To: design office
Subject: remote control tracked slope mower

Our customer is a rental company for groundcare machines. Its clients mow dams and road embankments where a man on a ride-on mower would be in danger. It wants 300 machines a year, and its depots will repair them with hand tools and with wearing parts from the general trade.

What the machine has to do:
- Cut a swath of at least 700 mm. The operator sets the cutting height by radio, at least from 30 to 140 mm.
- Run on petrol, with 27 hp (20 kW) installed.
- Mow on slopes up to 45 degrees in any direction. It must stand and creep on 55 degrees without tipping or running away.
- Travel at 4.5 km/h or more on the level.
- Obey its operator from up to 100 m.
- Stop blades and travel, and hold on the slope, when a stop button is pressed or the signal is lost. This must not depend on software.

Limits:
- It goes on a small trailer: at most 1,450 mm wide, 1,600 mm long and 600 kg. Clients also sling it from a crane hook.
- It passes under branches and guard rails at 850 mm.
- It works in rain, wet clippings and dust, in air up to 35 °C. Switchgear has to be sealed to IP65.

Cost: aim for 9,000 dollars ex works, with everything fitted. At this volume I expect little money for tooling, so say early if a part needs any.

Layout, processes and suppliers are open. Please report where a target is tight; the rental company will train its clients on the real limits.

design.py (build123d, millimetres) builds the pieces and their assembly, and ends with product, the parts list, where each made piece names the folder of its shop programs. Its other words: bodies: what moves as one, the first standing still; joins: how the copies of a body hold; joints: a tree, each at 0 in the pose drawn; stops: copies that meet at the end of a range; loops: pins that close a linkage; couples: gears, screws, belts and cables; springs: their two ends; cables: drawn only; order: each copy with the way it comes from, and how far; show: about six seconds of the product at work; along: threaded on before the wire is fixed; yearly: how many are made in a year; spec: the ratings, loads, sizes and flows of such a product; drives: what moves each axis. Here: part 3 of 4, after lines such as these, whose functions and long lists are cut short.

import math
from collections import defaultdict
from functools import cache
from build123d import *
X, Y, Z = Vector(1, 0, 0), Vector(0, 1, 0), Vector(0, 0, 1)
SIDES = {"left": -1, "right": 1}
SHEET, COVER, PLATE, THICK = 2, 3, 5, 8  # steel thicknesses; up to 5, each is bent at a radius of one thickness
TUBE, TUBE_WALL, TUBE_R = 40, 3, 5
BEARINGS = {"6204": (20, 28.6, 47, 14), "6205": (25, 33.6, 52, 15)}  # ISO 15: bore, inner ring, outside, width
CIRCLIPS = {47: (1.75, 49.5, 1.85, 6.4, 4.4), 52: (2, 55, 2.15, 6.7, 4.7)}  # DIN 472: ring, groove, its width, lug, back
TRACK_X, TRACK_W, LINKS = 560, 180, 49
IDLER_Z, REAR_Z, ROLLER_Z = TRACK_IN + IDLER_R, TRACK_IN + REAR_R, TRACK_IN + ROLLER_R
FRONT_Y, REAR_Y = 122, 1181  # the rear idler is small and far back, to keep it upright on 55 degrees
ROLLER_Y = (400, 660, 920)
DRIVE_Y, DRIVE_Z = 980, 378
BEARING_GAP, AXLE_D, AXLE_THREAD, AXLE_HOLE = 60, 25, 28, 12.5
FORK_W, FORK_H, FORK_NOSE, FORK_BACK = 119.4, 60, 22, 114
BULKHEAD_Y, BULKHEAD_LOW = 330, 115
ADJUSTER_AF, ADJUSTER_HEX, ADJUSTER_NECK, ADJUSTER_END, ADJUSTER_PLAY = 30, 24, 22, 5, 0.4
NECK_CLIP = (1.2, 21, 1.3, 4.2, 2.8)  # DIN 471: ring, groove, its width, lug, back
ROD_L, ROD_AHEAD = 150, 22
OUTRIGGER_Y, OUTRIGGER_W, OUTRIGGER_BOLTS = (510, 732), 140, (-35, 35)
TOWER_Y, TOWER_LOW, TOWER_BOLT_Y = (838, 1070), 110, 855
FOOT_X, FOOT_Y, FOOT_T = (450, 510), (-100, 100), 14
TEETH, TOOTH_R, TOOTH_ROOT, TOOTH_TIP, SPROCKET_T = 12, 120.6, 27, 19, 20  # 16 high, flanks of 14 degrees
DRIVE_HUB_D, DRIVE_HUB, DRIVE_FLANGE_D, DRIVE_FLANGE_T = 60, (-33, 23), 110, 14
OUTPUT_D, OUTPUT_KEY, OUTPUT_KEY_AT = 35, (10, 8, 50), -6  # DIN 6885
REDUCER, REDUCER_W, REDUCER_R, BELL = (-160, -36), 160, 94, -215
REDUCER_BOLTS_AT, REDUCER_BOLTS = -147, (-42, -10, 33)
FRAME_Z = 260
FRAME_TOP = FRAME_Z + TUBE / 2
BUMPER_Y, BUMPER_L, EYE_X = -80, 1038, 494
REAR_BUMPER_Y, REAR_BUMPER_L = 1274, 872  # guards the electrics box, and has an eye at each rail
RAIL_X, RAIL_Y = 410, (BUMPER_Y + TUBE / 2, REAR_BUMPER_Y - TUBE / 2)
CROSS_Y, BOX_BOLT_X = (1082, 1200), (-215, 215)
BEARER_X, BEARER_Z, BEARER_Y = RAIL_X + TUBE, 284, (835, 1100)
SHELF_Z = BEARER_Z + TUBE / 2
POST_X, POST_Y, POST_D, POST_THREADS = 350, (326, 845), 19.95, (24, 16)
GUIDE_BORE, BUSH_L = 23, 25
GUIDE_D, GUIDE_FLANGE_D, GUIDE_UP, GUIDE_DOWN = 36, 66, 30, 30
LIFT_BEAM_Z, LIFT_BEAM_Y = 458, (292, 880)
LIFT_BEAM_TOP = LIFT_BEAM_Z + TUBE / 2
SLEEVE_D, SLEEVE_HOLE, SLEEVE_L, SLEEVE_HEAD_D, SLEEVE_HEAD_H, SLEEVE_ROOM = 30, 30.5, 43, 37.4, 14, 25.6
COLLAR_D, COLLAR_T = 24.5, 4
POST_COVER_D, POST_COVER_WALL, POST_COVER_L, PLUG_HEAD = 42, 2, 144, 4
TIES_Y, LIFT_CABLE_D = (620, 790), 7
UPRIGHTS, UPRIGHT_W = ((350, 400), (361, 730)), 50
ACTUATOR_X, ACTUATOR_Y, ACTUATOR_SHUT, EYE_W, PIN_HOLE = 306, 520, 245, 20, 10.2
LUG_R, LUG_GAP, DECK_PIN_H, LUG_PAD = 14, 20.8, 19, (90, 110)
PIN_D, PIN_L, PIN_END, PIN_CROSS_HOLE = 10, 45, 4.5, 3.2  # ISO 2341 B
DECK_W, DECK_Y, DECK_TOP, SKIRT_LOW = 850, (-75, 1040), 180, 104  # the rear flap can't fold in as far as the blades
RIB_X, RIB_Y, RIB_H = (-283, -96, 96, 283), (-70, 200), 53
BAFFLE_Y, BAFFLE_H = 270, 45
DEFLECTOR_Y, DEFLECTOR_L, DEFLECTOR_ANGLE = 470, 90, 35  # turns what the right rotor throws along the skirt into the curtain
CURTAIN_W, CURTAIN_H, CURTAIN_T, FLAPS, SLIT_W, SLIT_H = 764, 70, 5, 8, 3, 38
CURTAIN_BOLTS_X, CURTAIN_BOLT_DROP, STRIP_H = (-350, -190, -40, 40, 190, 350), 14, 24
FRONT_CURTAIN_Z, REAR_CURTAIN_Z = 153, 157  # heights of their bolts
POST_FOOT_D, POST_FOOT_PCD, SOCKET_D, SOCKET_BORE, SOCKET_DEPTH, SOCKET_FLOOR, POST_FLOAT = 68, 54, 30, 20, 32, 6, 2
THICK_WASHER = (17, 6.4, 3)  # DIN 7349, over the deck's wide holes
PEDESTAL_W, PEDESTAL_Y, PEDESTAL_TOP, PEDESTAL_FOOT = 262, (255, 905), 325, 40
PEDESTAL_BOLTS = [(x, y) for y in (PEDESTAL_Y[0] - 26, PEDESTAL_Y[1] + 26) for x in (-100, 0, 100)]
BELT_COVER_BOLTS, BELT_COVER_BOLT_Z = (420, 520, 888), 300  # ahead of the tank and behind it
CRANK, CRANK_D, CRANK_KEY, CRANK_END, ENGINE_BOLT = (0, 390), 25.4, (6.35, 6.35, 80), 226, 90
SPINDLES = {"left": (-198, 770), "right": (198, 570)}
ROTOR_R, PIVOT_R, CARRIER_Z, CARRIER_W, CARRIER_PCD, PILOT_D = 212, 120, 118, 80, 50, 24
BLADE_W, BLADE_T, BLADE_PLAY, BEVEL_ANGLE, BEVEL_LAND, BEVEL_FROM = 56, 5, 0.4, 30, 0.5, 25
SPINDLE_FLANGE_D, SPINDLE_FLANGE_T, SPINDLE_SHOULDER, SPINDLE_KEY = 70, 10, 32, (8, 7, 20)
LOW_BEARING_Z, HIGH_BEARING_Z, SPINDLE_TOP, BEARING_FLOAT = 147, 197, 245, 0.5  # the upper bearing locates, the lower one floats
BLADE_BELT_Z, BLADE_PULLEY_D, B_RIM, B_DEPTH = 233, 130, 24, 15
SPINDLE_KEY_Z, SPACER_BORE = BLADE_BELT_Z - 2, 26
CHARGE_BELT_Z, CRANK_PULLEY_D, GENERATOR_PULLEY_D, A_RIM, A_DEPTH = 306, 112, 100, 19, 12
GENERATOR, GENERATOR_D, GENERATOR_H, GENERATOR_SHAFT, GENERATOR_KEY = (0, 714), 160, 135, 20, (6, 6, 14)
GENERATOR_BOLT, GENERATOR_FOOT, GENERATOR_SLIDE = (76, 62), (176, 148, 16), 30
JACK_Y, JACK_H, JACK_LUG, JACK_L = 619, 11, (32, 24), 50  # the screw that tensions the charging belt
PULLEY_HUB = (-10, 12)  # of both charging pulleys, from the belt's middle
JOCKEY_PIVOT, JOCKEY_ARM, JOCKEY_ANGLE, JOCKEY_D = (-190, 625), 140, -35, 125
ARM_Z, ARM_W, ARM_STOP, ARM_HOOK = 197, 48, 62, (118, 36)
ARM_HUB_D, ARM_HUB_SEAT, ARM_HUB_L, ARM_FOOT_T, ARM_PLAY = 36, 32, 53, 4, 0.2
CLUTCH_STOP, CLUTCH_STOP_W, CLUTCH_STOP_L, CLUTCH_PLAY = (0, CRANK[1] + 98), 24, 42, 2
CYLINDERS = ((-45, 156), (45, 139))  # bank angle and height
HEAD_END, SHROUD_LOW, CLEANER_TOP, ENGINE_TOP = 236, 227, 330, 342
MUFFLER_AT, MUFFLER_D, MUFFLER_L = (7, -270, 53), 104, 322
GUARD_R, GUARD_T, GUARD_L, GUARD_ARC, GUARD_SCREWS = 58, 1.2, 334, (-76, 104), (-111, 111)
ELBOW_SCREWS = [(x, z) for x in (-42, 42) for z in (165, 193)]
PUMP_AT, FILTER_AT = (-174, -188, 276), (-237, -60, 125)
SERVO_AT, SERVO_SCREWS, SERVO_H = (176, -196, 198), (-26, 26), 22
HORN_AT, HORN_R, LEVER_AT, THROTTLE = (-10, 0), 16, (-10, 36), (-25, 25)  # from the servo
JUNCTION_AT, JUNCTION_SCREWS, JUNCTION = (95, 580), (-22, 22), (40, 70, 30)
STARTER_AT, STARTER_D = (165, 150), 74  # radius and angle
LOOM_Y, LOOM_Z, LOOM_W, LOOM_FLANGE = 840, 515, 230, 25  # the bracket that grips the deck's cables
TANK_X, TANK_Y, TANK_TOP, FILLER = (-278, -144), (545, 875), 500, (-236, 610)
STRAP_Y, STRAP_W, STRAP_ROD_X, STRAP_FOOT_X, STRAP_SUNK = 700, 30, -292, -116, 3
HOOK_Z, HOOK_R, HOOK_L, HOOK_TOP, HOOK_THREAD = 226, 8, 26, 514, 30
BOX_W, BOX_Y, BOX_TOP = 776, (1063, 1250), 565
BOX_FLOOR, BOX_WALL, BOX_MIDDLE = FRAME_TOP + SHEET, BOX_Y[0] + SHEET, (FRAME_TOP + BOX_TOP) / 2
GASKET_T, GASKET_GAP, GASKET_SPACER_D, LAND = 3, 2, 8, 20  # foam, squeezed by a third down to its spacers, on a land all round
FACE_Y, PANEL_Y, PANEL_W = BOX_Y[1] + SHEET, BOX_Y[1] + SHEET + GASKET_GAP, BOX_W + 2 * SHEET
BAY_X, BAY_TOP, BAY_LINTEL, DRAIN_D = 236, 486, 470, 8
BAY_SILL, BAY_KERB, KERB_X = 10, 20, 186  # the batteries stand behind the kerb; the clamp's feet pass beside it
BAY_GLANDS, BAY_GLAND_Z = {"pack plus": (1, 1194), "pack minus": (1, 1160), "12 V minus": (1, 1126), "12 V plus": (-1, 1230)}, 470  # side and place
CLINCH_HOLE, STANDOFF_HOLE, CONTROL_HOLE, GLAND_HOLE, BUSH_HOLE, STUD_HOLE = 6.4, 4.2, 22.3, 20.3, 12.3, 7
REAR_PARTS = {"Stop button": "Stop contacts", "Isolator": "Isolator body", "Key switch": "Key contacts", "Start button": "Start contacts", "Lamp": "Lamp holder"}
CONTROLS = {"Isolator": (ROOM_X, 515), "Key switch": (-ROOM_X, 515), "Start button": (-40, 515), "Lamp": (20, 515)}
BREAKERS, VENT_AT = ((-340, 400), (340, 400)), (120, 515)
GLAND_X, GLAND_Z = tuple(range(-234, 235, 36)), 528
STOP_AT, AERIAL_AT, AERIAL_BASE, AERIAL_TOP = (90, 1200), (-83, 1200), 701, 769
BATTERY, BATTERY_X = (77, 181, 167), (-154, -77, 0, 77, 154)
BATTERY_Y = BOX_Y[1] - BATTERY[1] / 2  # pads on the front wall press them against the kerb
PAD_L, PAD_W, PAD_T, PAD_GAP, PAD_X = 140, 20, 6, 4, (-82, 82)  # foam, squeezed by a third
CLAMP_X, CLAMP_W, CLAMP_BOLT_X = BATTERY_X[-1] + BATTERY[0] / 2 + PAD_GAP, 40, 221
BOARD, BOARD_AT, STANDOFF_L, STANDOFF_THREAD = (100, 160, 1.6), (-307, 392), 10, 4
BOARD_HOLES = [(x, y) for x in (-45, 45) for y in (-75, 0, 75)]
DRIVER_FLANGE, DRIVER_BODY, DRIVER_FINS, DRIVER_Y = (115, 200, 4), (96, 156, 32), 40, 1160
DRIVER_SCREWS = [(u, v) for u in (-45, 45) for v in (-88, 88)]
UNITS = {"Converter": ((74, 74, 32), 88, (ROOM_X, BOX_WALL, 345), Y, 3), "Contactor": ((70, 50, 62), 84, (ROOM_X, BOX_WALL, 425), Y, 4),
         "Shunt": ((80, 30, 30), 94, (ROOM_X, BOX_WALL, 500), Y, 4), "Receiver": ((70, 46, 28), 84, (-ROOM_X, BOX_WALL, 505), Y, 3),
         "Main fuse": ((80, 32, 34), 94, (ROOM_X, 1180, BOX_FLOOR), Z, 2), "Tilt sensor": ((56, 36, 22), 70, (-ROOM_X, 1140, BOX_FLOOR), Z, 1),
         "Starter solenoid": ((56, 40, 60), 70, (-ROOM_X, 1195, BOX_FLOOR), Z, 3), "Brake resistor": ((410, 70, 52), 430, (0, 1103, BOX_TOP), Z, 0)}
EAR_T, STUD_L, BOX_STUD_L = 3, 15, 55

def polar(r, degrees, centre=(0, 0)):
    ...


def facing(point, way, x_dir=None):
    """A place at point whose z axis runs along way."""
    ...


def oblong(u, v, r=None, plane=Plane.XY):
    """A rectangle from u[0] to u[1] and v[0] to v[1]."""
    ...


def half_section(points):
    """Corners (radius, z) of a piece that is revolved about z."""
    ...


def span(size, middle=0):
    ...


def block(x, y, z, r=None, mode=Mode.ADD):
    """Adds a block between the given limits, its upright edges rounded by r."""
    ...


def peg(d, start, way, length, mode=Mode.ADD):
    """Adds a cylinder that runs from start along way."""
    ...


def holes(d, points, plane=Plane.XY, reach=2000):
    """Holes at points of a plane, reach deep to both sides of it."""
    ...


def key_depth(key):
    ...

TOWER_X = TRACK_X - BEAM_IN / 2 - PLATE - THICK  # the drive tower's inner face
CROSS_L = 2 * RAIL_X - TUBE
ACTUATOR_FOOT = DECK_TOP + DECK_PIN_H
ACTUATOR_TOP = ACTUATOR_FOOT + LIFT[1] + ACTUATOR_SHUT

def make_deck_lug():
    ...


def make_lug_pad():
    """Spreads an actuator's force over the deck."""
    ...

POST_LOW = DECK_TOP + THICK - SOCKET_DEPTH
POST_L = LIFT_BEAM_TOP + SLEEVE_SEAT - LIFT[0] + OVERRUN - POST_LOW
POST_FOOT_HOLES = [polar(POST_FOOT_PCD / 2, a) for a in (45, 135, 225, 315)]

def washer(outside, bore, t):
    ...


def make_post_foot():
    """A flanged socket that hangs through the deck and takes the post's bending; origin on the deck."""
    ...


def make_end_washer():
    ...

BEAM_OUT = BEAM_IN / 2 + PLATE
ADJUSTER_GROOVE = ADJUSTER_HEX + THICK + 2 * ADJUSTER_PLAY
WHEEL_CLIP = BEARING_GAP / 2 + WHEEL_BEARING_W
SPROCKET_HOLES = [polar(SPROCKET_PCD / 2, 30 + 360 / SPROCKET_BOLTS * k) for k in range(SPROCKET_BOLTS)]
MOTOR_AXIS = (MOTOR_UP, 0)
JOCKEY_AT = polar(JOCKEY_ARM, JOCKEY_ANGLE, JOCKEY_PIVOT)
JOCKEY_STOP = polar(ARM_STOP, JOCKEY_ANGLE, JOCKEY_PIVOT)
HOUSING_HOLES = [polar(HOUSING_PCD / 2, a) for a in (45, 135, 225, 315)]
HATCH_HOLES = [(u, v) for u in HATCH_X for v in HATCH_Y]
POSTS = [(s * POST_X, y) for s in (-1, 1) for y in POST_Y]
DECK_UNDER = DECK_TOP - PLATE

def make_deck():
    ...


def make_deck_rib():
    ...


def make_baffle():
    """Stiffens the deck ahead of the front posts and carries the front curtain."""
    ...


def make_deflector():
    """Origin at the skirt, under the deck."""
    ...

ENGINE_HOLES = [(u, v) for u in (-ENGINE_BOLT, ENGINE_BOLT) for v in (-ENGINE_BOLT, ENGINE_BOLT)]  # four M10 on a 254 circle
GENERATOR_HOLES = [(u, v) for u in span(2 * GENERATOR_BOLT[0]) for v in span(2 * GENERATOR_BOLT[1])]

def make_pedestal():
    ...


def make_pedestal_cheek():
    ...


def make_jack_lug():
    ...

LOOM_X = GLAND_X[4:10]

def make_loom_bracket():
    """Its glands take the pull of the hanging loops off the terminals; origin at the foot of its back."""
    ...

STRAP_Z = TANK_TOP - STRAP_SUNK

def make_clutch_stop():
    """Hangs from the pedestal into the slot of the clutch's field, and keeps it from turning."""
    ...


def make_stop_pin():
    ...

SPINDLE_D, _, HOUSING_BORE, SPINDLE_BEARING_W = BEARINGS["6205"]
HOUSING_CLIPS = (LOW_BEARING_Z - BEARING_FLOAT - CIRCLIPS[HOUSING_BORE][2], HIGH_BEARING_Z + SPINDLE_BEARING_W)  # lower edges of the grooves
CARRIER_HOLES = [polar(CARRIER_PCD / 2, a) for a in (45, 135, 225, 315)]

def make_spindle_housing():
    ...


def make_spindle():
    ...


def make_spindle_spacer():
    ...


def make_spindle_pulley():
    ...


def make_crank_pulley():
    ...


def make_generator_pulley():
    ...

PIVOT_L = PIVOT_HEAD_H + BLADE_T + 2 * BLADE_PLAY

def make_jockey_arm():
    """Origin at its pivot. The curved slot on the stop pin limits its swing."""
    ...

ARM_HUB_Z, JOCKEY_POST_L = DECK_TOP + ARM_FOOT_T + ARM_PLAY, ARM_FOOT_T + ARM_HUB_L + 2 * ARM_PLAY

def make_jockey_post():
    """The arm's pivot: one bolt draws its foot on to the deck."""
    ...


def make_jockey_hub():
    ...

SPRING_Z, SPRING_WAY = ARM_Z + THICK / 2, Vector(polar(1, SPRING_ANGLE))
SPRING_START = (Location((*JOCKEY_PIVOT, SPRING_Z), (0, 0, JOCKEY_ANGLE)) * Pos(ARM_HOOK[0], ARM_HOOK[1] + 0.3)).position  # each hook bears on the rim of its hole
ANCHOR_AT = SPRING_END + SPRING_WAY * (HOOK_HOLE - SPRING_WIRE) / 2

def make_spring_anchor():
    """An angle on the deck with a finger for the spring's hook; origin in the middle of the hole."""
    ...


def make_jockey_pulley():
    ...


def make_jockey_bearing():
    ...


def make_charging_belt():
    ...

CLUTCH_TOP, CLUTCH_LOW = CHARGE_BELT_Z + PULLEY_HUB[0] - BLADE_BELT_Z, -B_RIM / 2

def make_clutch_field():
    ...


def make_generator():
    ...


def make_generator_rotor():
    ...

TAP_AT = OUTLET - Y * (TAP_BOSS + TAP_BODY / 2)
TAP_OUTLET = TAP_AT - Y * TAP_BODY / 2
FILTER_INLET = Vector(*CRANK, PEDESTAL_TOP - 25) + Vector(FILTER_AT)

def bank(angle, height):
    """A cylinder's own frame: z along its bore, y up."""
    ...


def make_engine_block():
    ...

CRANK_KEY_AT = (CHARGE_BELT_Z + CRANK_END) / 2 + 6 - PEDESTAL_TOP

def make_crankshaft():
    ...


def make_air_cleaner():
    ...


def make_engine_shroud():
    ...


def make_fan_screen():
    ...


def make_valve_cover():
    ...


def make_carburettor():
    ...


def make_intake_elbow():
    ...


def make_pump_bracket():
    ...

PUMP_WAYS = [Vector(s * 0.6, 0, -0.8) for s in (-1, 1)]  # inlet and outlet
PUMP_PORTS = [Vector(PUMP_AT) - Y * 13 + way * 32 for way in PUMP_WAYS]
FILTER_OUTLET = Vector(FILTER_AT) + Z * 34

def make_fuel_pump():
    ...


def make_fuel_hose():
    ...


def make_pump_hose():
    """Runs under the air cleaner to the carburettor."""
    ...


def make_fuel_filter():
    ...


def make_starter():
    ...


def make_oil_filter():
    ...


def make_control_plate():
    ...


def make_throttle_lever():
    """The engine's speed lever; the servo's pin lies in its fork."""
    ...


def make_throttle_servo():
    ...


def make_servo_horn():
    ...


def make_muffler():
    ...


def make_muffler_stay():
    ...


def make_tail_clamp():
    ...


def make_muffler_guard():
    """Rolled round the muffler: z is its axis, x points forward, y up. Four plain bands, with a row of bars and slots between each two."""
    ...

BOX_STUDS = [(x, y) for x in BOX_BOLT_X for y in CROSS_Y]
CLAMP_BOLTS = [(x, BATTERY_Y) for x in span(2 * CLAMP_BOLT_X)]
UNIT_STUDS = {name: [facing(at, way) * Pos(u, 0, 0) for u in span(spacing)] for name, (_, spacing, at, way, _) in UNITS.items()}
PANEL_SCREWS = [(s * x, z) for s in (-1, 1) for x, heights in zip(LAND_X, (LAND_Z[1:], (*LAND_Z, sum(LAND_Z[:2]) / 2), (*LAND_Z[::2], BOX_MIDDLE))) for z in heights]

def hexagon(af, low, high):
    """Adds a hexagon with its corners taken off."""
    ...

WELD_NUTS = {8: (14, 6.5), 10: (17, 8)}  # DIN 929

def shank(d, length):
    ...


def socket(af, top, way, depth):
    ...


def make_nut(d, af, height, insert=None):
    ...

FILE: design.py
def make_button_screw(d, length):
    head, high = {3: (5.7, 1.65), 4: (7.6, 2.2), 5: (9.5, 2.75), 6: (10.5, 3.3)}[d]
    with BuildPart() as screw:
        revolve(half_section([(0, 0), (head / 2, 0), (head / 2, high * 0.2), (head * 0.38, high * 0.72), (head * 0.22, high), (0, high)]), Axis.Z)
        shank(d, length)
        socket(0.6 * d, high, -Z, 0.6 * high)
    return screw.part


def make_sunk_screw(d, length):
    with BuildPart() as screw:
        revolve(half_section([(0, 0), (1.12 * d, 0), (0, -1.12 * d)]), Axis.Z)
        shank(d, length)
        socket(0.63 * d, 0, -Z, 0.36 * d)
    return screw.part


def make_hex_screw(d, af, high, length):
    with BuildPart() as screw:
        hexagon(af, 0, high)
        shank(d, length)
    return screw.part


CARRIAGE_L = 30


def make_carriage_bolt():
    with BuildPart() as bolt:
        revolve(half_section([(0, 0), (10, 0), (10, 0.6), (5, 4.5, 12), (0, 4.5)]), Axis.Z)
        block(span(8), span(8), (-PLATE + 0.2, 0))
        shank(8, CARRIAGE_L)
    return bolt.part


def make_clevis_pin():
    with BuildPart() as pin:
        peg(18, (0, 0, 0), Z, 4)
        shank(PIN_D, PIN_L)
        holes(PIN_CROSS_HOLE, [(0, PIN_END - PIN_L)], Plane.XZ)
    return pin.part


def make_r_clip():
    """Origin in the middle of the pin that it secures."""
    with BuildPart() as clip:
        with BuildLine() as wire:
            FilletPolyline((-16, 0), (30, 0), (30, 12), (18, 12), (8, 3), (0, 7.2), (-8, 3), (-15, 8), radius=4)
        with BuildSketch(Plane.YZ.offset(-16)):
            Circle(1.25)
        sweep(path=wire.wire())
    return clip.part


def make_box_stud():
    with BuildPart() as stud:
        peg(12.7, (0, 0, 0), Z, 1.8)
        shank(8, BOX_STUD_L)
    return stud.part


def make_clinch_stud():
    with BuildPart() as stud:
        revolve(half_section([(0, 0), (2.5, 0), (2.5, STUD_L - 0.6), (1.9, STUD_L), (0, STUD_L)]), Axis.Z)
    return stud.part


def make_standoff():
    with BuildPart() as standoff:
        peg(STANDOFF_HOLE, (0, 0, 0), Z, STANDOFF_L)
        peg(3, (0, 0, STANDOFF_L), -Z, STANDOFF_THREAD, Mode.SUBTRACT)
    return standoff.part


def make_eye_bolt():
    with BuildPart() as eye:
        with Locations(facing((0, 0, 31.5), Y)):
            Torus(24.5, 7)
        revolve(half_section([(0, 0), (17.5, 0), (17.5, 4), (10, 11), (0, 11)]), Axis.Z)
        shank(16, 27)
    return eye.part


PLUG_RIBS = (-3, -6, -9)  # moulded 1 over the tube's bore, and drawn as they sit in it


def make_square_plug():
    inner = TUBE - 2 * TUBE_WALL
    with BuildPart() as plug:
        block(span(TUBE), span(TUBE), (0, PLUG_HEAD), TUBE_R)
        block(span(inner - 2.4), span(inner - 2.4), (-10, 0), 1)
        for z in PLUG_RIBS:
            block(span(inner), span(inner), span(0.9, z), TUBE_R - TUBE_WALL)
        block(span(inner - 5.6), span(inner - 5.6), (-10, 0), 1, Mode.SUBTRACT)
    return plug.part


def make_round_plug():
    r, inner = POST_COVER_D / 2, POST_COVER_D / 2 - POST_COVER_WALL
    with BuildPart() as plug:
        revolve(half_section([(0, 0), (inner - 2.8, 0), (inner - 2.8, -10), (inner - 1.2, -10), (inner - 1.2, 0), (r, 0), (r, PLUG_HEAD, 3), (0, PLUG_HEAD)]), Axis.Z)
        for z in PLUG_RIBS:
            revolve(oblong((inner - 2, inner), span(0.9, z), None, Plane.XZ), Axis.Z)
    return plug.part


def make_bearing_ring(size, outer):
    bore, inner, outside, width = BEARINGS[size]
    seat, race, edge = (outside / 2, inner / 2 + 0.3, -0.6) if outer else (bore / 2, inner / 2, 0.6)
    with BuildPart() as ring:
        revolve(half_section([(race, 0), (seat + edge, 0), (seat, 0.6), (seat, width - 0.6), (seat + edge, width), (race, width)]), Axis.Z)
    return ring.part


def make_circlip(bore):
    t, groove, _, lug, back = CIRCLIPS[bore]
    with BuildPart() as ring:
        with BuildSketch():
            Circle(groove / 2)
            with Locations((0, -0.2 * back)):
                Circle(groove / 2 - 0.8 * back, mode=Mode.SUBTRACT)
            with Locations((0, lug / 2 + 1 - groove / 2)):
                Rectangle(17, lug - 2)
            Circle(groove / 2, mode=Mode.INTERSECT)
            Rectangle(7.3, groove, align=(Align.CENTER, Align.MAX), mode=Mode.SUBTRACT)
        extrude(amount=t)
    return ring.part


def make_shaft_circlip():
    t, groove, _, lug, back = NECK_CLIP
    with BuildPart() as ring:
        with BuildSketch():
            with Locations((0, 0.2 * back)):
                Circle(groove / 2 + 0.8 * back)
            Rectangle(11.6, groove / 2 + lug, align=(Align.CENTER, Align.MAX))
            Circle(groove / 2 + lug, mode=Mode.INTERSECT)
            Circle(groove / 2, mode=Mode.SUBTRACT)
            Rectangle(3.6, groove, align=(Align.CENTER, Align.MAX), mode=Mode.SUBTRACT)
        extrude(amount=t)
    return ring.part


def make_key(width, height, length):
    with BuildPart() as key:
        with BuildSketch():
            SlotOverall(length, width)
        extrude(amount=height)
    return key.part


def make_threaded_rod():
    with BuildPart() as rod:
        shank(16, ROD_L)
    return rod.part


def make_clinch_nut():
    with BuildPart() as nut:
        revolve(half_section([(2.5, -0.9), (CLINCH_HOLE / 2, -0.9), (CLINCH_HOLE / 2, 0), (4.35, 0), (4.35, 2), (2.5, 2)]), Axis.Z)
    return nut.part


# ======================================================================================== where every copy sits, and the order of assembly
PLACES, BODIES, JOINS = defaultdict(list), defaultdict(list, frame=[]), []


def fit(piece, body, *places):
    """Places copies of a piece on a body, and gives their names."""
    names = [f"{piece}-{len(PLACES[piece]) + k + 1}" for k in range(len(places))]
    PLACES[piece] += places
    BODIES[body] += names
    return names


def put(names, way=None, travel=0):
    return [{"put": list(names), "from": list(way), "travel": travel} if way else {"put": list(names)}]


def led(names, *path):
    return [{"put": list(names), "path": [list(move) for move in path]}]


def group(name, steps, way=None, travel=0):
    return [{"group": name, "steps": steps}] + put(["@" + name], way, travel)


def join(how, names, *others):
    JOINS.extend([name, other, how] for name in names for other in others)
    return names


def screws(piece, body, points, way, grip=0, nut="Flange nut", nut_way=()):
    """Screws whose heads bear at points and face way, with their nuts on the far side of grip; nut_way leads on from the screw's tip."""
    d, length = map(int, piece.rpartition("M")[2].split("x"))
    steps = put(fit(piece, body, *[facing(p, way) for p in points]), way, length + 2)
    if grip:
        steps += led(fit(f"{nut} M{d}", body, *[facing(Vector(p) - way * grip, -way) for p in points]), -way * (length - grip + 1), *nut_way)
    return steps


def stud_nuts(d, places, grip, *path):
    """Flange nuts on studs, over a part that is grip thick."""
    return led(fit(f"Flange nut M{d}", "frame", *[place * Pos(0, 0, grip) for place in places]), places[0].z_axis.direction * STUD_L, *path)


def key_in(piece, body, shaft, d, key, z):
    """A parallel key in the shaft whose frame is given."""
    place = shaft * facing((d / 2 - key_depth(key), 0, z), X, Z)
    return put(fit(piece, body, place), place.z_axis.direction, 8)


def bearing(size, inner_body, outer_body, place, shaft, housing):
    return join("press", fit(f"Bearing {size} inner", inner_body, place), *shaft) + join("press", fit(f"Bearing {size} outer", outer_body, place), *housing)


def flat_on_side(x, y=0, z=0):
    """Stands a plate drawn in (y, z) upright along the machine."""
    return facing((x, y, z), X, Y)


def flat_across(y, x=0, z=0):
    """Stands a plate drawn in (x, z) across the machine, its thickness toward the front."""
    return facing((x, y, z), -Y, X)


def turned_for(s, point):
    """The right side's piece, turned about z for the left side."""
    return Location(point, (0, 0, 90 - 90 * s))

def deck_steps():
    deck = fit("Deck", "deck", Pos())
    steps = put(deck)
    steps += put(join("weld", fit("Baffle", "deck", flat_across(BAFFLE_Y, 0, DECK_UNDER)), *deck), -Z, 90)
    steps += put(join("weld", fit("Deck rib", "deck", *[flat_on_side(x, 0, DECK_UNDER) for x in RIB_X]), *deck), -Z, 90)
    way = Vector(polar(1, -90 - DEFLECTOR_ANGLE))
    corner = Vector(DECK_W / 2 - PLATE + PLATE / 2 * way.Y, DEFLECTOR_Y, DECK_UNDER)
    steps += put(join("weld", fit("Deflector", "deck", facing(corner, way.cross(Z), way)), *deck), -Z, 90)
    for x in (-ACTUATOR_X, ACTUATOR_X):
        pad = join("weld", fit("Lug pad", "deck", Pos(x, ACTUATOR_Y, DECK_TOP)), *deck)
        steps += put(pad, Z, 30) + put(join("weld", fit("Deck lug", "deck", *[flat_across(y, x, ACTUATOR_FOOT) for y in span(LUG_GAP + THICK, ACTUATOR_Y)]), *pad), Z, 50)
    steps += put(join("weld", fit("Weld nut M8", "deck", *[Pos(CRANK[0] + u, CRANK[1] + v, DECK_TOP) for u, v in HATCH_HOLES]), *deck), Z, 30)
    steps += put(join("weld", fit("Spring anchor", "deck", facing(ANCHOR_AT, Z, -SPRING_WAY)), *deck), Z, 50)
    steps += put(join("weld", fit("Stop pin", "deck", Pos(*JOCKEY_STOP, DECK_UNDER - 8)), *deck), Z, 50)
    steps += put(join("weld", fit("Weld nut M10", "deck", facing((*JOCKEY_PIVOT, DECK_UNDER), -Z)), *deck), -Z, 90)
    for side, at in SPINDLES.items():
        steps += spindle_steps(f"{side} spindle", at)
    return steps + put(fit("Post foot", "deck", *[Pos(x, y, DECK_TOP) for x, y in POSTS]), Z, 40) + jockey_steps()


def spindle_steps(body, at):
    here = Pos(*at)
    housing, shaft = fit("Spindle housing", "deck", here), fit("Spindle", body, here)
    cartridge = put(housing)
    cartridge += put(bearing("6205", body, "deck", here * Pos(0, 0, LOW_BEARING_Z), shaft, ()), -Z, 25)
    cartridge += put(fit("Circlip 52", "deck", here * Pos(0, 0, LOW_BEARING_Z - BEARING_FLOAT - CIRCLIPS[HOUSING_BORE][0])), -Z, 15)
    cartridge += put(fit("Spindle spacer", body, here * Pos(0, 0, LOW_BEARING_Z + SPINDLE_BEARING_W)), Z, 70)
    cartridge += put(bearing("6205", body, "deck", here * Pos(0, 0, HIGH_BEARING_Z), shaft, ()), Z, 25) + put(fit("Circlip 52", "deck", here * Pos(0, 0, HOUSING_CLIPS[1])), Z, 15)
    steps = group(f"{body} cartridge", cartridge, Z, 60)
    steps += screws("Flange bolt M8x25", "deck", [(at[0] + u, at[1] + v, DECK_TOP + THICK) for u, v in HOUSING_HOLES], Z, THICK + PLATE)
    steps += put(shaft, -Z, 150) + key_in("Key 8x7x20", body, here, SPINDLE_D, SPINDLE_KEY, SPINDLE_KEY_Z)
    steps += put(fit("Spindle pulley", body, Pos(*at, BLADE_BELT_Z)), Z, 40) + put(fit("End washer", body, Pos(*at, SPINDLE_TOP + 1)), Z, 20)
    return steps + screws("Flange bolt M12x30", body, [(*at, SPINDLE_TOP + 1 + PLATE)], Z)


def rotor_steps(side):
    at, body = SPINDLES[side], f"{side} spindle"
    rotor = put(fit("Blade carrier", body, Pos(*at, CARRIER_Z)))
    for k, s in enumerate((-1, 1), 1):
        pivot = (at[0] + s * PIVOT_R, at[1])
        rotor += put(fit("Blade", f"{side} blade {k}", turned_for(s, (*pivot, CARRIER_Z - BLADE_PLAY - BLADE_T))), -Z, 20)
        rotor += put(fit("Blade bush", body, Pos(*pivot, CARRIER_Z - PIVOT_L)), -Z, 20)
        rotor += screws("Sunk screw M12x35", body, [(*pivot, CARRIER_Z - PIVOT_L + 0.06)], -Z, PIVOT_L + THICK - 0.06, "Lock nut")
    return group(f"{side} rotor", rotor, -Z, 60) + screws("Sunk screw M8x20", body, [(at[0] + u, at[1] + v, CARRIER_Z + 0.04) for u, v in CARRIER_HOLES], -Z)


def jockey_steps():
    hub = fit("Jockey hub", "jockey arm", Pos(*JOCKEY_PIVOT, ARM_HUB_Z))
    arm = put(hub) + put(join("weld", fit("Jockey arm", "jockey arm", Location((*JOCKEY_PIVOT, ARM_Z), (0, 0, JOCKEY_ANGLE))), *hub), Z, 20)
    for z, way in ((1, -Z), (ARM_HUB_L - BUSH_L - 1, Z)):
        arm += put(join("press", fit("Guide bush", "jockey arm", Pos(*JOCKEY_PIVOT, ARM_HUB_Z + z)), *hub), way, 30)
    arm += put(fit("Jockey bearing", "jockey arm", Pos(*JOCKEY_AT, BLADE_BELT_Z)) + fit("Jockey pulley", "jockey pulley", Pos(*JOCKEY_AT, BLADE_BELT_Z)), Z, 30)
    arm += screws("Flange bolt M10x60", "jockey arm", [(*JOCKEY_AT, ARM_Z)], -Z, BLADE_BELT_Z + 8 - ARM_Z)
    top = DECK_TOP + JOCKEY_POST_L
    steps = put(fit("Jockey post", "deck", Pos(*JOCKEY_PIVOT, DECK_TOP)), Z, 10) + group("jockey", arm, Z, 80)
    steps += put(fit("End washer", "deck", Pos(*JOCKEY_PIVOT, top)), Z, 10) + screws("Flange bolt M10x80", "deck", [(*JOCKEY_PIVOT, top + PLATE)], Z)
    return steps + led(fit("Jockey spring", "deck", facing(SPRING_START, SPRING_WAY, Z)), SPRING_WAY.cross(Z) * 140, Z * 80)


def engine_steps():
    base, turning = Pos(*CRANK, PEDESTAL_TOP), "crank"
    pedestal = fit("Pedestal", "deck", Pos())
    steps = put(pedestal)
    for s in (-1, 1):
        steps += put(join("weld", fit("Pedestal cheek", "deck", flat_on_side(s * (PEDESTAL_W - PLATE) / 2)), *pedestal), s * X, 20)
    steps += put(join("weld", fit("Clutch stop", "deck", flat_across(CLUTCH_STOP[1], CLUTCH_STOP[0], PEDESTAL_TOP - PLATE)), *pedestal), -Z, 150)
    steps += put(join("weld", fit("Weld nut M8", "deck", facing((STRAP_FOOT_X, STRAP_Y, PEDESTAL_TOP - PLATE), -Z)), *pedestal), -Z, 150)
    steps += put(join("weld", fit("Loom bracket", "deck", Pos(0, LOOM_Y, PEDESTAL_TOP)), *pedestal), Z, 30)
    steps += put(join("weld", fit("Jack lug", "deck", flat_across(JACK_Y, 0, PEDESTAL_TOP)), *pedestal), Z, 30)
    engine = [name for piece in ("Engine block", "Engine shroud", "Air cleaner", "Fan screen", "Carburettor", "Intake elbow", "Pump bracket", "Fuel pump", "Fuel hose", "Pump hose",
                                "Control plate", "Muffler", "Muffler stay", "Tail clamp") for name in fit(piece, "deck", base)]
    engine += fit("Valve cover", "deck", *[base * bank(*cylinder).offset(HEAD_END).location for cylinder in CYLINDERS]) + fit("Fuel filter", "deck", base * Pos(FILTER_AT))
    engine += fit("Starter", "deck", base * Pos(*polar(*STARTER_AT))) + fit("Oil filter", "deck", base * facing((136, 20, 84), X)) + fit("Crankshaft", turning, base)
    servo = base * Pos(SERVO_AT)
    engine += fit("Throttle lever", "throttle lever", servo * Pos(*LEVER_AT))
    steps += put(engine, Z, 120) + screws("Flange bolt M10x25", "deck", [(CRANK[0] + u, CRANK[1] + v, PEDESTAL_TOP - PLATE) for u, v in ENGINE_HOLES], -Z)
    for hose, at, way in (("Fuel hose-1", FILTER_OUTLET, Z), ("Fuel hose-1", PUMP_PORTS[0], PUMP_WAYS[0]), ("Pump hose-1", PUMP_PORTS[1], PUMP_WAYS[1])):
        steps += [{"put": join("clamp", fit("Hose clip", "deck", base * facing(at + way, way, -Y)), hose), "in_place": "opened"}]
    steps += screws("Flange bolt M6x12", "deck", [base.position + Vector(x, -196, z) for x, z in ELBOW_SCREWS], -Y)
    steps += put(fit("Throttle servo", "deck", servo) + fit("Servo horn", "throttle", servo * Pos(*HORN_AT)), -Y, 60)
    steps += screws("Button screw M4x8", "deck", [servo.position + Vector(u, 0, 3) for u in SERVO_SCREWS], Z)
    muffler = base.position + Vector(MUFFLER_AT)
    steps += put(fit("Muffler guard", "deck", facing(muffler, -X, -Y)), Vector(0, -0.97, 0.24), 100)
    seats = [muffler + Vector(u, -GUARD_R - GUARD_T, 0) for u in GUARD_SCREWS]
    steps += put(fit("Spring washer M6", "deck", *[facing(p, -Y) for p in seats]), -Y, 10) + screws("Button screw M6x12", "deck", [p - Y * 1.6 for p in seats], -Y)
    steps += key_in("Crank key", turning, base, CRANK_D, CRANK_KEY, CRANK_KEY_AT) + put(fit("Crank pulley", turning, Pos(*CRANK, CHARGE_BELT_Z)), -Z, 150)
    generator = Pos(*GENERATOR, PEDESTAL_TOP)
    steps += put(fit("Generator", "deck", generator) + fit("Generator rotor", "generator", generator), Z, 50)
    steps += put(fit("Carriage bolt", "deck", *[facing((GENERATOR[0] + u, GENERATOR[1] + v, PEDESTAL_TOP - PLATE), -Z) for u, v in GENERATOR_HOLES]), -Z, CARRIAGE_L + 2)
    steps += put(fit("Flange nut M8", "deck", *[generator * Pos(u, v, GENERATOR_FOOT[2]) for u, v in GENERATOR_HOLES]), Z, 150)
    steps += put(fit("Nut M8", "deck", facing((0, JACK_Y - THICK / 2, PEDESTAL_TOP + JACK_H), -Y)), -Y, 10)
    steps += screws("Hex screw M8x50", "deck", [(0, GENERATOR[1] - GENERATOR_FOOT[1] / 2 - JACK_L, PEDESTAL_TOP + JACK_H)], -Y)
    steps += key_in("Key 6x6x14", "generator", generator, GENERATOR_SHAFT, GENERATOR_KEY, CHARGE_BELT_Z + 1 - PEDESTAL_TOP)
    low = CHARGE_BELT_Z + PULLEY_HUB[0] - PLATE
    steps += put(fit("Generator pulley", "generator", Pos(*GENERATOR, CHARGE_BELT_Z)), -Z, 150) + put(fit("End washer", "generator", Pos(*GENERATOR, low)), -Z, 120)
    steps += screws("Flange bolt M10x25", "generator", [(*GENERATOR, low)], -Z)
    steps += [{"put": fit("Charging belt", "deck", Pos(0, 0, CHARGE_BELT_Z)), "in_place": "wound"}]
    clutch, low = Pos(*CRANK, BLADE_BELT_Z), BLADE_BELT_Z + CLUTCH_LOW - PLATE
    steps += put(fit("Clutch field", "deck", clutch) + fit("Clutch rotor", turning, clutch), -Z, 130) + put(fit("End washer", turning, Pos(*CRANK, low)), -Z, 50)
    steps += put(fit("Crank bolt", turning, facing((*CRANK, low), -Z)), -Z, 45)
    steps += put(fit("Junction box", "deck", Pos(*JUNCTION_AT, PEDESTAL_TOP)), Z, 150)
    steps += screws("Button screw M5x12", "deck", [(JUNCTION_AT[0], JUNCTION_AT[1] + v, PEDESTAL_TOP - PLATE) for v in JUNCTION_SCREWS], -Z)
    steps += put(fit("Gland", "deck", *[facing((x, LOOM_Y - SHEET, LOOM_Z), -Y) for x in LOOM_X]), -Y, 15)
    steps += put(fit("Gland nut", "deck", *[facing((x, LOOM_Y, LOOM_Z), Y) for x in LOOM_X]), Y, 20)
    steps = group("power unit", steps, Z, 200) + screws("Flange bolt M8x20", "deck", [(x, y, DECK_TOP + PLATE) for x, y in PEDESTAL_BOLTS], Z, 2 * PLATE)
    steps += [{"put": fit("Blade belt", "deck", Pos(0, 0, BLADE_BELT_Z)), "in_place": "wound"}]
    steps += put(fit("Clutch hatch", "deck", Pos(*CRANK, DECK_UNDER - COVER)), -Z, 90)
    steps += screws("Flange bolt M8x16", "deck", [(CRANK[0] + u, CRANK[1] + v, DECK_UNDER - COVER) for u, v in HATCH_HOLES], -Z)
    for (side, s), piece in zip(SIDES.items(), ("Tank tray", "Belt cover")):
        steps += led(fit(piece, "deck", Pos()), s * X * 2, Z * 40, s * X * 300)
        steps += screws("Flange bolt M5x10", "deck", [(s * (PEDESTAL_W / 2 + COVER), y, BELT_COVER_BOLT_Z) for y in BELT_COVER_BOLTS], s * X)
    return steps


def frame_steps():
    """The frame is MIG-welded in a jig and coated; then bushes, plugs and actuators go in."""
    crosses = fit("Cross member", "frame", *[Location((CROSS_L / 2, y, FRAME_Z), (0, 0, 90)) for y in CROSS_Y])
    rails = fit("Rail", "frame", *[Pos(s * RAIL_X, RAIL_Y[0], FRAME_Z) for s in (-1, 1)])
    welded = put(rails[:1]) + put(join("weld", crosses, *rails), X, 50) + put(rails[1:], X, 50)
    fitted = []
    for piece, y, length, eye_x, way in (("Bumper", BUMPER_Y, BUMPER_L, EYE_X, -Y), ("Rear bumper", REAR_BUMPER_Y, REAR_BUMPER_L, RAIL_X, Y)):
        bar = join("weld", fit(piece, "frame", Location((length / 2, y, FRAME_Z), (0, 0, 90))), *rails)
        welded += put(bar, way, 50) + put(join("weld", fit("Eye boss", "frame", *[Pos(x, y, FRAME_TOP - TUBE) for x in (-eye_x, eye_x)]), *bar), Z, 50)
        fitted += put(fit("Eye bolt", "frame", *[facing((x, y, FRAME_TOP), Z, X if piece == "Bumper" else Y) for x in (-eye_x, eye_x)]), Z, 35)
        for s in (-1, 1):
            fitted += put(join("press", fit("Square plug", "frame", facing((s * length / 2, y, FRAME_Z), s * X)), *bar), s * X, 20)
    for y, cross in zip(CROSS_Y, crosses):
        welded += put(join("weld", fit("Rail sleeve", "frame", *[Pos(x, y, FRAME_TOP - TUBE) for x in BOX_BOLT_X]), cross), Z, 50)
    for s, rail in zip((-1, 1), rails):
        x = s * POST_X
        sleeves = fit("Rail sleeve", "frame", *[facing((s * RAIL_X - TUBE / 2, y + b, FRAME_Z), X) for y in OUTRIGGER_Y for b in OUTRIGGER_BOLTS])
        bearer = join("weld", fit("Drive bearer", "frame", Pos(s * BEARER_X, BEARER_Y[0], BEARER_Z)), rail)
        welded += put(join("weld", sleeves, rail), s * X, 50) + put(bearer, s * X, 50)
        welded += put(join("weld", fit("Bearer sleeve", "frame", *[Pos(s * BEARER_X, DRIVE_Y + y, SHELF_Z - TUBE) for y in FOOT_Y]), *bearer), Z, 50)
        welded += put(join("weld", fit("Tower boss", "frame", facing((s * (BEARER_X - TUBE / 2), TOWER_BOLT_Y, BEARER_Z), s * X)), *bearer), s * X, 50)
        plate = join("weld", fit("Guide plate", "frame", turned_for(s, (x, sum(POST_Y) / 2, FRAME_TOP - THICK))), rail)
        guides = join("weld", fit("Lower guide", "frame", *[Pos(x, y, FRAME_TOP) for y in POST_Y]), *plate)
        uprights = join("weld", fit("Upright", "frame", *[facing((s * u, y, (FRAME_TOP + LIFT_BEAM_Z - TUBE / 2) / 2), X, Z) for u, y in UPRIGHTS]), *plate)
        beam = join("weld", fit("Lift beam", "frame", Pos(x, LIFT_BEAM_Y[0], LIFT_BEAM_Z)), *uprights)
        sleeves = join("weld", fit("Upper guide", "frame", *[Pos(x, y, LIFT_BEAM_TOP) for y in POST_Y]), *beam)
        welded += put(plate, Z, 50) + put(guides, Z, 50) + put(uprights, Z, 50) + put(beam, Z, 50) + put(sleeves, Z, 50)
        for y in span(LUG_GAP + THICK, ACTUATOR_Y):
            welded += put(join("weld", fit("Beam lug", "frame", facing((s * ACTUATOR_X, y, ACTUATOR_TOP), -s * Y, s * X)), *beam), Z, 50)
        for y, guide, sleeve in zip(POST_Y, guides, sleeves):
            for z, way, seat in ((FRAME_TOP + GUIDE_UP - BUSH_L - 1, Z, guide), (FRAME_TOP - GUIDE_DOWN + 1, -Z, guide), (LIFT_BEAM_TOP - SLEEVE_L, -Z, sleeve)):
                fitted += put(join("press", fit("Guide bush", "frame", Pos(x, y, z)), seat), way, 35)
        for y, way in zip(LIFT_BEAM_Y, (-Y, Y)):
            fitted += put(join("press", fit("Square plug", "frame", facing((x, y, LIFT_BEAM_Z), way)), *beam), way, 20)
        fitted += [{"put": join("tie", fit("Cable tie", "frame", *[turned_for(s, (x, y, LIFT_BEAM_Z)) for y in TIES_Y]), *beam), "in_place": "tied"}]
        actuator = fit("Actuator", "frame", Pos(s * ACTUATOR_X, ACTUATOR_Y, ACTUATOR_TOP)) + fit("Actuator rod", "deck", Pos(s * ACTUATOR_X, ACTUATOR_Y, ACTUATOR_FOOT))
        fitted += put(actuator, -s * X, 80) + pin_steps("frame", s, ACTUATOR_TOP)
    return welded + fitted


def pin_steps(body, s, z):
    head = facing((s * ACTUATOR_X, ACTUATOR_Y - LUG_GAP / 2 - THICK, z), -Y, Z)
    steps = put(fit("Clevis pin", body, head), -Y, PIN_L + 2) + put(fit("Washer M10", body, head * Pos(0, 0, -LUG_GAP - 2 * THICK - 2)), Y, 10)
    return steps + put(fit("R-clip", body, facing(head.position + Y * (PIN_L - PIN_END), -s * Y, s * X)), s * X, 25)


def post_steps():
    top, feet = POST_LOW + POST_L, [Vector(x + u, y + v, DECK_UNDER) for x, y in POSTS for u, v in POST_FOOT_HOLES]
    steps = put(fit("Post", "deck", *[Pos(x, y, POST_LOW) for x, y in POSTS]), Z, 360) + screws("Flange bolt M10x25", "deck", [(x, y, POST_LOW - SOCKET_FLOOR) for x, y in POSTS], -Z)
    steps += put(fit("Thick washer M6", "deck", *[facing(p, -Z) for p in feet]), -Z, 35) + screws("Flange bolt M6x16", "deck", [p - Z * THICK_WASHER[2] for p in feet], -Z)
    steps += put(fit("Stop collar", "deck", *[Pos(x, y, top) for x, y in POSTS]), Z, 20) + screws("Flange bolt M8x16", "deck", [(x, y, top + COLLAR_T) for x, y in POSTS], Z)
    middles = [(x, y - (POST_COVER_D - SLEEVE_HEAD_D) / 2 + POST_COVER_WALL) for x, y in POSTS]  # the screw draws each cover against its spigot
    covers, seats = fit("Post cover", "frame", *[Pos(x, y, LIFT_BEAM_TOP) for x, y in middles]), [Vector(x, y + POST_COVER_D / 2, LIFT_BEAM_TOP + SLEEVE_HEAD_H / 2) for x, y in middles]
    steps += put(covers, Z, 100) + put(fit("Washer M5", "frame", *[facing(p, Y) for p in seats]), Y, 10) + screws("Button screw M5x8", "frame", [p + Y for p in seats], Y)
    for (x, y), cover in zip(middles, covers):
        steps += put(join("press", fit("Round plug", "frame", Pos(x, y, LIFT_BEAM_TOP + POST_COVER_L)), cover), Z, 20)
    return steps + pin_steps("deck", -1, ACTUATOR_FOOT) + pin_steps("deck", 1, ACTUATOR_FOOT)


WHEELS = {}  # each wheel's body: the body that carries it, its copy and its centre


def wheel_steps(body, carrier, piece, axle_piece, s, y, z):
    here, out = facing((s * TRACK_X, y, z), s * X, Z), s * X
    tread, shaft = fit(piece, body, here), fit(axle_piece, carrier, here)
    WHEELS[body] = (carrier, tread[0], list(here.position))
    steps = put(tread)
    for way, end in ((out, here), (-out, here * Rot(180, 0, 0))):
        steps += put(bearing("6204", carrier, body, end * Pos(0, 0, BEARING_GAP / 2), shaft, tread), way, 35) + put(fit("Circlip 47", body, end * Pos(0, 0, WHEEL_CLIP)), way, 20)
        steps += put(shaft, -out, 120) if way == out else []
    return steps


def undercarriage_steps(side):
    s, fork_body = SIDES[side], f"{side} fork"
    x, out = s * TRACK_X, s * X
    beam = fit("Track beam", "frame", Pos(x, 0, 0))
    tower = join("weld", fit("Drive tower", "frame", flat_on_side(x - s * (BEAM_OUT + THICK / 2))), *beam)
    steps = put(beam) + put(join("weld", fit("Bulkhead", "frame", flat_across(BULKHEAD_Y + THICK, x, IDLER_Z)), *beam), -Z, 140) + put(tower, -out, 30)
    steps += put(join("weld", fit("Drive shelf", "frame", turned_for(s, (0, DRIVE_Y, SHELF_Z))), *tower), Z, 30)
    steps += put(join("weld", fit("Outrigger", "frame", *[turned_for(s, (s * (RAIL_X + TUBE / 2), y, 0)) for y in OUTRIGGER_Y]), *beam), Z, 100)
    back = FRONT_Y + FORK_BACK
    fork = put(fit("Tension fork", fork_body, Pos(x, FRONT_Y, IDLER_Z))) + put(fit("Tension rod", fork_body, facing((x, back - ROD_AHEAD, IDLER_Z), -Y)), Y, 40)
    fork += put(fit("Nut M16", fork_body, facing((x, back, IDLER_Z), -Y)), -Y, 30) + put(fit("Nut M16", fork_body, facing((x, back + THICK, IDLER_Z), Y)), Y, 130)
    adjuster = facing((x, BULKHEAD_Y - ADJUSTER_PLAY - ADJUSTER_HEX, IDLER_Z), Y)
    fork += put(fit("Adjuster", f"{side} adjuster", adjuster), Y, 80)
    steps += group(fork_body, fork, -Y, 320) + led(fit("Shaft circlip", f"{side} adjuster", adjuster * Pos(0, 0, ADJUSTER_GROOVE + 0.05)), Y * 30, -Z * 100)
    wheels = [(f"{side} front idler", fork_body, "Idler", "Front axle", FRONT_Y, IDLER_Z), (f"{side} rear idler", "frame", "Rear idler", "Axle", REAR_Y, REAR_Z)]
    wheels += [(f"{side} roller {k}", "frame", "Roller", "Axle", y, ROLLER_Z) for k, y in enumerate(ROLLER_Y, 1)]
    for body, carrier, piece, axle_piece, y, z in wheels:
        steps += group(body, wheel_steps(body, carrier, piece, axle_piece, s, y, z), {FRONT_Y: -Y, REAR_Y: Y}.get(y, -Z), 170)
        for way in (out, -out):
            steps += screws("Flange bolt M12x30", carrier, [Vector(x, y, z) + way * BEAM_OUT], way)
    steps = group(f"{side} undercarriage", steps, out, 200)
    steps += screws("Flange bolt M10x60", "frame", [(s * (RAIL_X + TUBE / 2 + THICK), y + b, FRAME_Z) for y in OUTRIGGER_Y for b in OUTRIGGER_BOLTS], out, TUBE + THICK,
                    nut_way=(-Z * 35, -Y * 900))
    steps += screws("Flange bolt M10x25", "frame", [(s * (TOWER_X + THICK), TOWER_BOLT_Y, BEARER_Z)], out)
    return steps + drive_steps(side)


def drive_steps(side):
    s, sprocket, rotor = SIDES[side], f"{side} sprocket", f"{side} motor rotor"
    out, here = s * X, facing((s * TRACK_X, DRIVE_Y, DRIVE_Z), s * X, Z)
    motor = here * Pos(*MOTOR_AXIS)
    gear_motor = fit("Reducer housing", "frame", here) + fit("Reducer output", sprocket, here) + fit("Drive motor", "frame", motor) + fit("Motor rotor", rotor, motor)
    gear_motor += fit("Motor brake", "frame", motor) + fit("Brake disc", rotor, motor)
    steps = put(gear_motor)
    for way in (-Y, Y):
        steps += screws("Flange bolt M6x12", "frame", [Vector(s * (TRACK_X + REDUCER_BOLTS_AT), DRIVE_Y, DRIVE_Z + z) + way * REDUCER_W / 2 for z in REDUCER_BOLTS], way)
    steps = group(f"{side} gear motor", steps, Z, 350)
    for x, piece, grip in zip(FOOT_X, ("Flange bolt M12x80", "Flange bolt M12x40"), (FOOT_T + THICK + TUBE, FOOT_T + THICK)):
        steps += screws(piece, "frame", [(s * x, DRIVE_Y + y, SHELF_Z + THICK + FOOT_T) for y in FOOT_Y], Z, grip)
    steps += key_in("Key 10x8x50", sprocket, here, OUTPUT_D, OUTPUT_KEY, OUTPUT_KEY_AT) + put(fit("Sprocket hub", sprocket, here), out, 80)
    steps += put(fit("End washer", sprocket, here * Pos(0, 0, DRIVE_HUB[1])), out, 20) + screws("Flange bolt M12x30", sprocket, [here.position + out * (DRIVE_HUB[1] + PLATE)], out)
    steps += put(fit("Sprocket", sprocket, here), out, 80) + screws("Flange bolt M10x35", sprocket, [(here * Pos(*p, SPROCKET_T / 2)).position for p in SPROCKET_HOLES], out)
    return steps + [{"put": fit("Track", "frame", flat_on_side(s * TRACK_X)), "in_place": "wound"}]


def box_weldment():
    shell, middle = fit("Box shell", "frame", Pos()), Vector(0, 0, BOX_MIDDLE)
    steps = put(shell) + put(join("press", fit("Box stud", "frame", *[Pos(x, y, BOX_FLOOR) for x, y in BOX_STUDS]), *shell), Z, BOX_STUD_L + 5)
    for places in UNIT_STUDS.values():
        steps += put(join("press", fit("Clinch stud", "frame", *[place * Pos(0, 0, -SHEET) for place in places]), *shell), -places[0].z_axis.direction, 20)
    steps += put(join("press", fit("Standoff", "frame", *[facing(p, Y) for p in BOARD_POSTS]), *shell), -Y, 15)
    walls = shell + join("weld", fit("Battery bay", "frame", Pos()), *shell)
    steps += put(walls[1:], Y, 200)
    for side, s in SIDES.items():
        end = join("weld", fit("Box end", "frame", flat_on_side(s * (BOX_W + SHEET) / 2, 0, BOX_MIDDLE)), *shell)
        nuts = join("press", fit("Clinch nut", "frame", *[facing(middle + Vector(s * BOX_W / 2, DRIVER_Y + u, v), -s * X) for u, v in DRIVER_SCREWS]), *end)
        steps += group(f"{side} box end", put(end) + put(nuts, -s * X, 10), s * X, 20)
        walls += end
    face = join("weld", fit("Box face", "frame", flat_across(FACE_Y)), *walls)
    nuts = join("press", fit("Clinch nut", "frame", *[facing((x, BOX_Y[1], z), -Y) for x, z in PANEL_SCREWS]), *face)
    return steps + group("box face", put(face) + put(nuts, -Y, 10), Y, 20)


BOARD_POSTS = [Vector(BOARD_AT[0] + u, BOX_Y[0], BOARD_AT[1] + v) for u, v in BOARD_HOLES]

def box_steps():
    steps = box_weldment() + put(fit("Control board", "frame", facing((BOARD_AT[0], BOX_Y[0] + STANDOFF_L, BOARD_AT[1]), Y, -X)), Y, 220)
    steps += screws("Button screw M3x5", "frame", [p + Y * (STANDOFF_L + BOARD[2]) for p in BOARD_POSTS], Y)
    for s, y in BAY_GLANDS.values():
        steps += led(fit("Gland", "frame", facing((s * (BAY_X + SHEET), y, BAY_GLAND_Z), s * X)), s * X * 45, Y * 160)
        steps += led(fit("Gland nut", "frame", facing((s * BAY_X, y, BAY_GLAND_Z), -s * X)), -s * X * 15, -Z * 30, Y * 160)
    for name, (*_, at, way, _) in UNITS.items():
        path = [Y * 220] if way == Y else [Z * 30, Y * 180]
        steps += led(fit(name, "frame", facing(at, way)), *path) + stud_nuts(5, UNIT_STUDS[name], EAR_T, *path)
    for s in (-1, 1):
        seat = Vector(s * PANEL_W / 2, DRIVER_Y, BOX_MIDDLE)
        steps += put(fit("Motor driver", "frame", facing(seat, s * X)), s * X, 40)
        steps += screws("Sealing screw M5x8", "frame", [seat + Vector(s * DRIVER_FLANGE[2], u, v) for u, v in DRIVER_SCREWS], s * X)
    steps += put(fit("Gland", "frame", *[facing((x, BOX_Y[0], GLAND_Z), -Y) for x in GLAND_X]), -Y, 15)
    steps += put(fit("Gland nut", "frame", *[facing((x, BOX_WALL, GLAND_Z), Y) for x in GLAND_X]), Y, 220)
    steps += put(fit("Aerial", "frame", Pos(*AERIAL_AT, BOX_TOP)), Z, 20) + led(fit("Aerial nut", "frame", facing((*AERIAL_AT, BOX_TOP - SHEET), -Z)), -Z * 25, Y * 100)
    steps += put(fit("Stop button", "frame", Pos(*STOP_AT, BOX_TOP)), Z, 20) + led(fit("Stop contacts", "frame", Pos(*STOP_AT, BOX_TOP - SHEET)), -Z * 25, Y * 100)
    steps = group("electrics box", steps, Z, 300) + stud_nuts(8, [facing((x, y, FRAME_TOP), -Z) for x, y in BOX_STUDS], TUBE)
    steps += put(join("glue", fit("Battery pad", "frame", *[facing((x, BOX_WALL, BOX_FLOOR + BAY_KERB + PAD_W / 2), Y) for x in PAD_X]), "Box shell-1"), Y, 240)
    for x in BATTERY_X:
        steps += led(fit("Battery", "frame", Pos(x, BATTERY_Y, BOX_FLOOR)), Z * BAY_KERB, Y * 240)
    clamp = fit("Battery clamp", "frame", Pos(0, BATTERY_Y, BOX_FLOOR))
    pads = [facing((x, BATTERY_Y, BOX_FLOOR + BATTERY[2] + PAD_GAP), -Z) for x in PAD_X]
    pads += [facing((s * CLAMP_X, BATTERY_Y, BOX_FLOOR + BATTERY[2] / 2), -s * X, Z) for s in (-1, 1)]
    steps += [{"group": "padded clamp", "steps": put(clamp) + put(join("glue", fit("Battery pad", "frame", *pads), *clamp), Y, 50)}]
    steps += led(["@padded clamp"], Z * BAY_SILL, Y * 170) + screws("Flange bolt M6x12", "frame", [(x, y, FRAME_TOP) for x, y in CLAMP_BOLTS], -Z)
    face = PANEL_Y + SHEET
    lid = fit("Rear panel", "frame", flat_across(face))
    panel = put(lid) + put(join("glue", fit("Terminal shield", "frame", flat_across(PANEL_Y)), *lid), -Y, 20)
    for name, (x, z) in CONTROLS.items():
        panel += put(fit(name, "frame", facing((x, face, z), Y)), Y, 20) + put(fit(REAR_PARTS[name], "frame", facing((x, PANEL_Y, z), Y)), -Y, 20)
    panel += put(fit("Breaker", "frame", *[facing((x, PANEL_Y, z), Y) for x, z in BREAKERS]), -Y, 20)
    panel += put(fit("Breaker boot", "frame", *[facing((x, face, z), Y) for x, z in BREAKERS]), Y, 20)
    vent = Vector(VENT_AT[0], face, VENT_AT[1])
    panel += put(fit("Vent", "frame", facing(vent, Y)), Y, 20) + put(fit("Vent nut", "frame", facing(vent - Y * SHEET, -Y)), -Y, 20)
    steps += put(join("glue", fit("Panel gasket", "frame", flat_across(FACE_Y + GASKET_T)), "Box face-1"), Y, 20)
    steps += put(fit("Gasket spacer", "frame", *[facing((x, FACE_Y, z), Y) for x, z in PANEL_SCREWS]), Y, 20) + group("rear panel", panel, Y, 80)
    return steps + screws("Sealing screw M5x8", "frame", [(x, face, z) for x, z in PANEL_SCREWS], Y)


def tank_steps():
    tank = put(fit("Fuel tank", "deck", Pos())) + put(fit("Fuel tap", "deck", Pos(TAP_AT)) + fit("Tap plug", "fuel tap", Pos(TAP_AT)), -Y, 15)
    steps = group("tank", tank, Z, 420) + put(fit("Filler cap", "deck", Pos(*FILLER, TANK_TOP + 14)), Z, 30)
    hose = join("press", fit("Tank hose", "deck", Pos()), "Fuel tap-1", "Fuel filter-1")
    clips = join("clamp", fit("Hose clip", "deck", facing(TAP_OUTLET - Y * 6, -Y), facing(FILTER_INLET - Z * 6, -Z, Y)), *hose)
    steps += [{"put": hose, "in_place": "threaded"}, {"put": clips, "in_place": "opened"}]
    steps += led(fit("Tank hook", "deck", Pos(STRAP_ROD_X, STRAP_Y, HOOK_Z)), -X * 24, Z * 400) + put(fit("Tank strap", "deck", Pos(0, STRAP_Y, 0)), Z, 320)
    steps += screws("Flange bolt M8x16", "deck", [(STRAP_FOOT_X, STRAP_Y, PEDESTAL_TOP + COVER)], Z)
    return steps + put(fit("Lock nut M8", "deck", Pos(STRAP_ROD_X, STRAP_Y, STRAP_Z + COVER)), Z, 20)


def curtain_steps():
    steps = []
    for piece, face, z, way in (("Curtain", BAFFLE_Y - PLATE / 2, FRONT_CURTAIN_Z, -Y), ("Rear curtain", DECK_Y[1], REAR_CURTAIN_Z, Y)):
        at = Vector(0, face, z)
        steps += led(fit(piece, "deck", facing(at, way, Z.cross(way))), way * 10, -Z * 100) + led(fit("Curtain strip", "deck", facing(at + way * CURTAIN_T, way)), way * 10, -Z * 100)
        steps += screws("Flange bolt M6x20", "deck", [at + X * x + way * (CURTAIN_T + COVER) for x in CURTAIN_BOLTS_X], way, CURTAIN_T + COVER + PLATE)
    return steps


ORDER = deck_steps() + engine_steps() + curtain_steps() + rotor_steps("left") + rotor_steps("right") + group("frame", frame_steps(), Z, 520) + post_steps()
ORDER += tank_steps() + undercarriage_steps("left") + undercarriage_steps("right") + box_steps()


def copies(piece, shape):
    return [place * shape for place in PLACES[piece]]


if __name__ == "__main__":
    assembly = Compound(children=[
        *copies("Deck", make_deck()),  # Deck
        *copies("Baffle", make_baffle()),  # Baffle
        *copies("Deck rib", make_deck_rib()),  # Deck rib
        *copies("Deflector", make_deflector()),  # Deflector
        *copies("Post foot", make_post_foot()),  # Post foot
        *copies("Lug pad", make_lug_pad()),  # Lug pad
        *copies("Deck lug", make_deck_lug()),  # Deck lug
        *copies("Weld nut M8", make_nut(8, *WELD_NUTS[8])),  # Weld nut M8
        *copies("Spring anchor", make_spring_anchor()),  # Spring anchor
        *copies("Stop pin", make_stop_pin()),  # Stop pin
        *copies("Weld nut M10", make_nut(10, *WELD_NUTS[10])),  # Weld nut M10
        *copies("Spindle housing", make_spindle_housing()),  # Spindle housing
        *copies("Spindle", make_spindle()),  # Spindle
        *copies("Bearing 6205 inner", make_bearing_ring("6205", False)),  # Bearing 6205 inner
        *copies("Bearing 6205 outer", make_bearing_ring("6205", True)),  # Bearing 6205 outer
        *copies("Circlip 52", make_circlip(52)),  # Circlip 52
        *copies("Spindle spacer", make_spindle_spacer()),  # Spindle spacer
        *copies("Key 8x7x20", make_key(*SPINDLE_KEY)),  # Key 8x7x20
        *copies("Spindle pulley", make_spindle_pulley()),  # Spindle pulley
        *copies("End washer", make_end_washer()),  # End washer
        *copies("Jockey hub", make_jockey_hub()),  # Jockey hub
        *copies("Jockey arm", make_jockey_arm()),  # Jockey arm
        *copies("Jockey bearing", make_jockey_bearing()),  # Jockey bearing
        *copies("Jockey pulley", make_jockey_pulley()),  # Jockey pulley
        *copies("Washer M10", washer(20, 10.5, 2)),  # Washer M10
        *copies("Jockey post", make_jockey_post()),  # Jockey post
        *copies("Pedestal", make_pedestal()),  # Pedestal
        *copies("Pedestal cheek", make_pedestal_cheek()),  # Pedestal cheek
        *copies("Clutch stop", make_clutch_stop()),  # Clutch stop
        *copies("Loom bracket", make_loom_bracket()),  # Loom bracket
        *copies("Jack lug", make_jack_lug()),  # Jack lug
        *copies("Engine block", make_engine_block()),  # Engine block
        *copies("Engine shroud", make_engine_shroud()),  # Engine shroud
        *copies("Air cleaner", make_air_cleaner()),  # Air cleaner
        *copies("Fan screen", make_fan_screen()),  # Fan screen
        *copies("Carburettor", make_carburettor()),  # Carburettor
        *copies("Intake elbow", make_intake_elbow()),  # Intake elbow
        *copies("Pump bracket", make_pump_bracket()),  # Pump bracket
        *copies("Fuel pump", make_fuel_pump()),  # Fuel pump
        *copies("Fuel hose", make_fuel_hose()),  # Fuel hose
        *copies("Pump hose", make_pump_hose()),  # Pump hose
        *copies("Control plate", make_control_plate()),  # Control plate
        *copies("Muffler", make_muffler()),  # Muffler
        *copies("Muffler stay", make_muffler_stay()),  # Muffler stay
        *copies("Tail clamp", make_tail_clamp()),  # Tail clamp
        *copies("Valve cover", make_valve_cover()),  # Valve cover
        *copies("Fuel filter", make_fuel_filter()),  # Fuel filter
        *copies("Starter", make_starter()),  # Starter
        *copies("Oil filter", make_oil_filter()),  # Oil filter
        *copies("Crankshaft", make_crankshaft()),  # Crankshaft
        *copies("Throttle lever", make_throttle_lever()),  # Throttle lever
        *copies("Throttle servo", make_throttle_servo()),  # Throttle servo
        *copies("Servo horn", make_servo_horn()),  # Servo horn
        *copies("Muffler guard", make_muffler_guard()),  # Muffler guard
        *copies("Spring washer M6", washer(11.8, 6.1, 1.6)),  # Spring washer M6
        *copies("Crank key", make_key(*CRANK_KEY)),  # Crank key
        *copies("Crank pulley", make_crank_pulley()),  # Crank pulley
        *copies("Generator", make_generator()),  # Generator
        *copies("Generator rotor", make_generator_rotor()),  # Generator rotor
        *copies("Carriage bolt", make_carriage_bolt()),  # Carriage bolt
        *copies("Nut M8", make_nut(8, 13, 6.8)),  # Nut M8
        *copies("Hex screw M8x50", make_hex_screw(8, 13, 5.3, JACK_L)),  # Hex screw M8x50
        *copies("Key 6x6x14", make_key(*GENERATOR_KEY)),  # Key 6x6x14
        *copies("Generator pulley", make_generator_pulley()),  # Generator pulley
        *copies("Charging belt", make_charging_belt()),  # Charging belt
        *copies("Clutch field", make_clutch_field()),  # Clutch field
